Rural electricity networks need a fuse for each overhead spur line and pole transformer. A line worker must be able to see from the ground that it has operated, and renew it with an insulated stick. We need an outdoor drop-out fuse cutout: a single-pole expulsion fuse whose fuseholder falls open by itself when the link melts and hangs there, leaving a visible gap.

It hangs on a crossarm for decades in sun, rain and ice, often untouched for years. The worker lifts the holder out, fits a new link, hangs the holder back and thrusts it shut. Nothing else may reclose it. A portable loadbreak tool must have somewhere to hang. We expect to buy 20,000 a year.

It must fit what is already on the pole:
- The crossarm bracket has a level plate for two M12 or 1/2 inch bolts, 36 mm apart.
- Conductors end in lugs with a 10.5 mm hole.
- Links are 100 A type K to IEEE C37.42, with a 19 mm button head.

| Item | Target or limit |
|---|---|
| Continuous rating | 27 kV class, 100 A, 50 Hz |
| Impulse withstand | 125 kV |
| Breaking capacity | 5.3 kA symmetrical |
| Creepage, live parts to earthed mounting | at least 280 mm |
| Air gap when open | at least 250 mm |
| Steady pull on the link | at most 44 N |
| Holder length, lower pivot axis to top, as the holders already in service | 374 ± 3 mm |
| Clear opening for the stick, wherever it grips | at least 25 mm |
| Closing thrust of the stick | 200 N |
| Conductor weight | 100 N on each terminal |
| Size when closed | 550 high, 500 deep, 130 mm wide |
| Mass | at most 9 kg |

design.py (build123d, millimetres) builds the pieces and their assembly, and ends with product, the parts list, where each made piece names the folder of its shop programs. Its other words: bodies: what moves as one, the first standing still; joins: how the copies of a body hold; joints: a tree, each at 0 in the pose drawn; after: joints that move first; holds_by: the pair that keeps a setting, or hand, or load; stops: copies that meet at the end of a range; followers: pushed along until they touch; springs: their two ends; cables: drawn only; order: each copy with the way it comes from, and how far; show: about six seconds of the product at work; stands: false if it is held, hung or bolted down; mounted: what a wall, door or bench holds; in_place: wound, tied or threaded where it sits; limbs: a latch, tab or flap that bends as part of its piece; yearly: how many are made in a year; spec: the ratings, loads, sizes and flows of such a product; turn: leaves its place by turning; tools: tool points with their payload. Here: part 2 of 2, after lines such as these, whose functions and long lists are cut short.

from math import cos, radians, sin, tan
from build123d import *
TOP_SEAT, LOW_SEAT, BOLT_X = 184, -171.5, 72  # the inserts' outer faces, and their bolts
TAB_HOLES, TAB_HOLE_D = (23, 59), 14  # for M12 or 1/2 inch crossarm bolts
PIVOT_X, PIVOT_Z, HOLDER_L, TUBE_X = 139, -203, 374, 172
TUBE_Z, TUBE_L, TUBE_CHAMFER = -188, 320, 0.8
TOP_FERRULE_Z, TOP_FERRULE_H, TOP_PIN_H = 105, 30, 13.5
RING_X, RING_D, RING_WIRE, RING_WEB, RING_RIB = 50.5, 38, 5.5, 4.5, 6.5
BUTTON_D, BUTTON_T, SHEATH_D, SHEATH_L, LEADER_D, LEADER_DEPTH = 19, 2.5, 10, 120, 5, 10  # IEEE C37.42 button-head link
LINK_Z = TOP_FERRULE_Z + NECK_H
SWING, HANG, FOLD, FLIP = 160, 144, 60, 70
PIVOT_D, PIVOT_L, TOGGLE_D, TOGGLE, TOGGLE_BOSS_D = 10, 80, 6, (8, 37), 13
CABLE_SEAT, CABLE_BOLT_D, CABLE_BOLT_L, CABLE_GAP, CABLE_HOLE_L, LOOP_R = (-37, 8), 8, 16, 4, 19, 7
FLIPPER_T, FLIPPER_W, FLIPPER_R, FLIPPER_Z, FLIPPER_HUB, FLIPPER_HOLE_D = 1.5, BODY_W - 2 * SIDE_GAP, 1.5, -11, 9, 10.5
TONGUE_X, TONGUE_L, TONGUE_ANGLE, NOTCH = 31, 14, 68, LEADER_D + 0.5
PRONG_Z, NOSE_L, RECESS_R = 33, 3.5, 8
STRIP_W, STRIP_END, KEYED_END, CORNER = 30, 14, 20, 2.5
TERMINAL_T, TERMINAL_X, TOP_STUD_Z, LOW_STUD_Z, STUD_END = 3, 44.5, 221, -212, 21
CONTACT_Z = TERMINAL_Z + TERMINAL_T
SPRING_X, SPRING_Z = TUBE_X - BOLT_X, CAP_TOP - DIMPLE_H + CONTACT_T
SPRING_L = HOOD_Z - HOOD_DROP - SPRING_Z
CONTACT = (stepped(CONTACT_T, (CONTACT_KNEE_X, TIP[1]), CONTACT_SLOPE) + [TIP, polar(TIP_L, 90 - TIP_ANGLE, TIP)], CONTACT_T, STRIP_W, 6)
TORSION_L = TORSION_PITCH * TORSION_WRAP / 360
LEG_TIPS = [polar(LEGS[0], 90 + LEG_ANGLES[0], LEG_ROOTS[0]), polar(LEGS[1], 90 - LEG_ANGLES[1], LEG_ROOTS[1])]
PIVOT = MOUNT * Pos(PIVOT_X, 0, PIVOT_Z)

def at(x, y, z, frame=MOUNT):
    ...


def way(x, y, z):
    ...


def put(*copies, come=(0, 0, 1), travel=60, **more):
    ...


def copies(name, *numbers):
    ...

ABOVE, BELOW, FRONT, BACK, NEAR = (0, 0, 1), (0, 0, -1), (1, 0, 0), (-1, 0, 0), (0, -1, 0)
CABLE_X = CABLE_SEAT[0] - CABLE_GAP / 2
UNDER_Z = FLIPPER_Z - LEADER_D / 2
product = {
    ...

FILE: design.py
    "bodies": {
        "mounting": ["Insulator-1"],
        "trunnion": ["Trunnion-1", "Pivot pin-1", "Cable bolt-1", "Leader end-1", "Flipper spring-1"],
        "holder": ["Tube-1", "Liner-1", "Top ferrule-1", "Bottom ferrule-1", "Cap-1", "Toggle pin-1", *copies("Ferrule pin", 1, 2, 3, 4), "Fuse link-1"],
        "flipper": ["Flipper-1"],
    },
    "joins": [
        *[[f"{place} cement-{n}", other, "glue"] for place, n in (("Centre", 1), ("End", 1), ("End", 2)) for other in ("Insulator-1", f"{place} insert-{n}")],
        ["Hook-1", "Support bar-1", "weld"],  # MIG, before galvanising
        *[[piece, "Tube-1", "glue"] for piece in ("Liner-1", "Top ferrule-1", "Bottom ferrule-1")],
        *[[f"Ferrule pin-{n}", "Bottom ferrule-1" if n < 3 else "Top ferrule-1", "press"] for n in (1, 2, 3, 4)],
        ["Pivot pin-1", "Trunnion-1", "press"],
        ["Toggle pin-1", "Bottom ferrule-1", "stake"],
        *[[pin, "Upper terminal-1", "press"] for pin in copies("Key pin", 1, 2)],
    ],
    "joints": [
        # The latch holds the holder shut only; past 120 degrees its guards have left the lips, and it can be lifted out
        {"name": "swing", "type": "hinge", "on": "mounting", "moves": "trunnion", "at": at(0, 0, 0, PIVOT), "axis": [0, 1, 0], "range": [0, SWING], "holds_by": ["latch", "Cap-1"]},
        # The taut leader holds the flipper until the element melts; then its spring throws it
        {"name": "flipper", "type": "hinge", "on": "trunnion", "moves": "flipper", "at": at(0, 0, 0, PIVOT), "axis": [0, 1, 0], "range": [0, FLIP], "holds_by": "load"},
        # The flipper's shoulder latches the toggle; freed, it folds from the shut position on, as the trunnion turns
        {"name": "toggle", "type": "hinge", "on": "trunnion", "moves": "holder", "at": at(TOGGLE[0], 0, TOGGLE[1], PIVOT), "axis": [0, 1, 0], "range": [-FOLD, 0],
         "after": {"flipper": FLIP, "swing": 90}, "holds_by": "load"},
    ],
    "limbs": [{"name": "latch", "of": "Top contact-1", "box": [[CONTACT[0][1][0] + 4, -STRIP_W, -40], [160, STRIP_W, 20]],
               "at": at(BOLT_X + CONTACT[0][1][0] + 4, 0, CONTACT_Z - 1), "axis": [0, -1, 0], "range": [-4, 4.1]}],
    "followers": [{"joint": "latch", "between": ["latch", "Cap-1"], "toward": -1}],
    "stops": [
        {"joint": "swing", "at": 0, "between": ["Top ferrule-1", "Support bar-1"]},
        {"joint": "swing", "at": SWING, "between": ["Trunnion-1", "Hinge-1"]},
        {"joint": "flipper", "at": 0, "between": ["Flipper-1", "Bottom ferrule-1"]},
        {"joint": "flipper", "at": FLIP, "between": ["Flipper-1", "Trunnion-1"]},
        {"joint": "toggle", "at": 0, "between": ["Bottom ferrule-1", "Trunnion-1"]},
        {"joint": "toggle", "at": -FOLD, "between": ["Bottom ferrule-1", "Trunnion-1"]},
    ],
    "springs": [
        {"copy": "Top spring-1", "from": ["mounting", at(TUBE_X, 0, SPRING_Z + SPRING_L)], "to": ["latch", at(TUBE_X, 0, SPRING_Z)]},
        {"copy": "Flipper spring-1", "from": ["trunnion", at(LEG_TIPS[1][0], TORSION_L / 2, LEG_TIPS[1][1], PIVOT)],
         "to": ["flipper", at(LEG_TIPS[0][0], -TORSION_L / 2, LEG_TIPS[0][1], PIVOT)]},
    ],
    # The link's stranded leader: out of the sheath and the tube, over the flipper and round the cable bolt
    "cables": [{"d": LEADER_D, "finish": "tin", "through": [
        ["holder", at(TUBE_X, 0, LINK_Z - SHEATH_L + LEADER_DEPTH), way(*BELOW)],
        ["holder", at(TUBE_X + 3, 0, TUBE_Z), way(*BELOW)],
        ["flipper", at(TONGUE_X + 5, 0, -4, PIVOT), way(-1, 0, -3)],
        ["flipper", at(TONGUE_X - 3, 0, UNDER_Z, PIVOT), way(*BACK)],
        ["trunnion", at(-FLIPPER_HUB, 0, UNDER_Z, PIVOT), way(*BACK)],
        ["trunnion", at(CABLE_X + 4, 4, -3, PIVOT), way(-2, 1, 2)],
        ["trunnion", at(CABLE_X, LOOP_R, CABLE_SEAT[1], PIVOT), way(*ABOVE)]]}],
    "order": [
        {"put": ["Insulator-1"]},  # a jig holds each insert, with its cavity turned up, until the cement has set
        put("Centre insert-1", come=BACK), {"put": ["Centre cement-1"], "in_place": "poured"},
        put("End insert-1", travel=80), {"put": ["End cement-1"], "in_place": "poured"},
        put("End insert-2", come=BELOW, travel=90), {"put": ["End cement-2"], "in_place": "poured"},
        {"group": "hook bar", "steps": [{"put": ["Support bar-1"]}, put("Hook-1", come=BELOW, travel=40)]},
        put("@hook bar"), put("Upper terminal-1"), put("Top contact-1"), put("Top spring-1"), put("Hood-1"), put(*copies("Key pin", 1, 2)),
        put("Clamp plate-1", come=FRONT), put("Terminal bolt-1", come=FRONT), put("Lock washer-3", come=BACK), put("Nut-3", come=BACK),
        put("Insert bolt-1", come=BELOW, travel=40), put("Lock washer-1"), put("Nut-1"),
        {"group": "hinge", "steps": [{"put": ["Hinge-1"]}, put(*copies("Lower contact", 1, 2), come=FRONT), put(*copies("Backup leaf", 1, 2), come=BELOW), put(*copies("Rivet", 1, 2, 3, 4))]},
        put("Insert bolt-2", travel=40), put("@hinge", come=BELOW), put("Lower terminal-1", come=BELOW), put("Clamp bracket-1", come=BELOW),
        put("Lock washer-2", come=BELOW, travel=25), put("Nut-2", come=BELOW, travel=25),
        put("Terminal bolt-2", come=FRONT, travel=35), put("Lock washer-4", come=BACK, travel=30), put("Nut-4", come=BACK, travel=30),
        {"group": "fuseholder", "steps": [
            {"put": ["Tube-1"]}, put("Liner-1", travel=TUBE_L + 10), put("Top ferrule-1"), put("Bottom ferrule-1", come=BELOW),  # a fixture holds ring and arms in line while the glue sets
            put(*copies("Ferrule pin", 1, 2, 3, 4), come=NEAR, travel=40),
            put("Trunnion-1", come=BACK), put("Toggle pin-1", come=NEAR, travel=40),
            put("Flipper spring-1", come=BELOW, travel=30), put("Flipper-1", come=BELOW, travel=30), put("Pivot pin-1", come=NEAR, travel=70),
            put("Fuse link-1", travel=130), put("Cap-1"), put("Leader end-1", come=BACK, travel=20), put("Cable bolt-1", come=BACK, travel=20)]},
        # Cams, pivots, toggle pin and cap get contact grease before the holder is hung in
        {"put": ["@fuseholder"], "turn": {"at": at(0, 0, 0, PIVOT), "axis": [0, 1, 0], "angle": HANG}, "path": [[0, 0, 5], way(0, 0, PRONG_Z + 1), way(120, 0, 0)]},
    ],
    "show": [
        {"move": {"flipper": FLIP}, "seconds": 0.6},
        {"move": {"swing": 18, "toggle": -19.8}, "seconds": 0.7},
        {"move": {"swing": SWING, "toggle": -40}, "seconds": 1.6},
        {"move": {"swing": HANG, "toggle": 0}, "seconds": 0.5},
        {"move": {"flipper": 0}, "seconds": 0.6},
        {"move": {"swing": 0}, "seconds": 2},
    ],
    "stands": False,
    "mounted": ["Centre insert-1"],
    "spec": {"volts": 27000, "amps": 100, "hz": 50, "ka": 5.3, "bil_kv": 125, "watts_lost": 22, "grams": 7750,
             "mates": [*[[f"Terminal bolt-{n}", "stud M10", at(TERMINAL_X, 0, z), way(*BACK)] for n, z in ((1, TOP_STUD_Z), (2, LOW_STUD_Z))],
                       ["Centre insert-1", f"holes {TAB_HOLES[1] - TAB_HOLES[0]}"]],
             "swap": {"pull": way(*ABOVE), "grip": "Trunnion-1", "release": "latch", "live": True, "tools": True},
             "loads": [{"on": "Top ferrule-1", "newtons": 200, "way": way(*BACK), "at": at(TUBE_X + RING_X, 0, TOP_FERRULE_Z)},  # the closing thrust of the stick
                       {"on": "Upper terminal-1", "newtons": 100}, {"on": "Lower terminal-1", "newtons": 100}]},  # the weight of the conductors
}
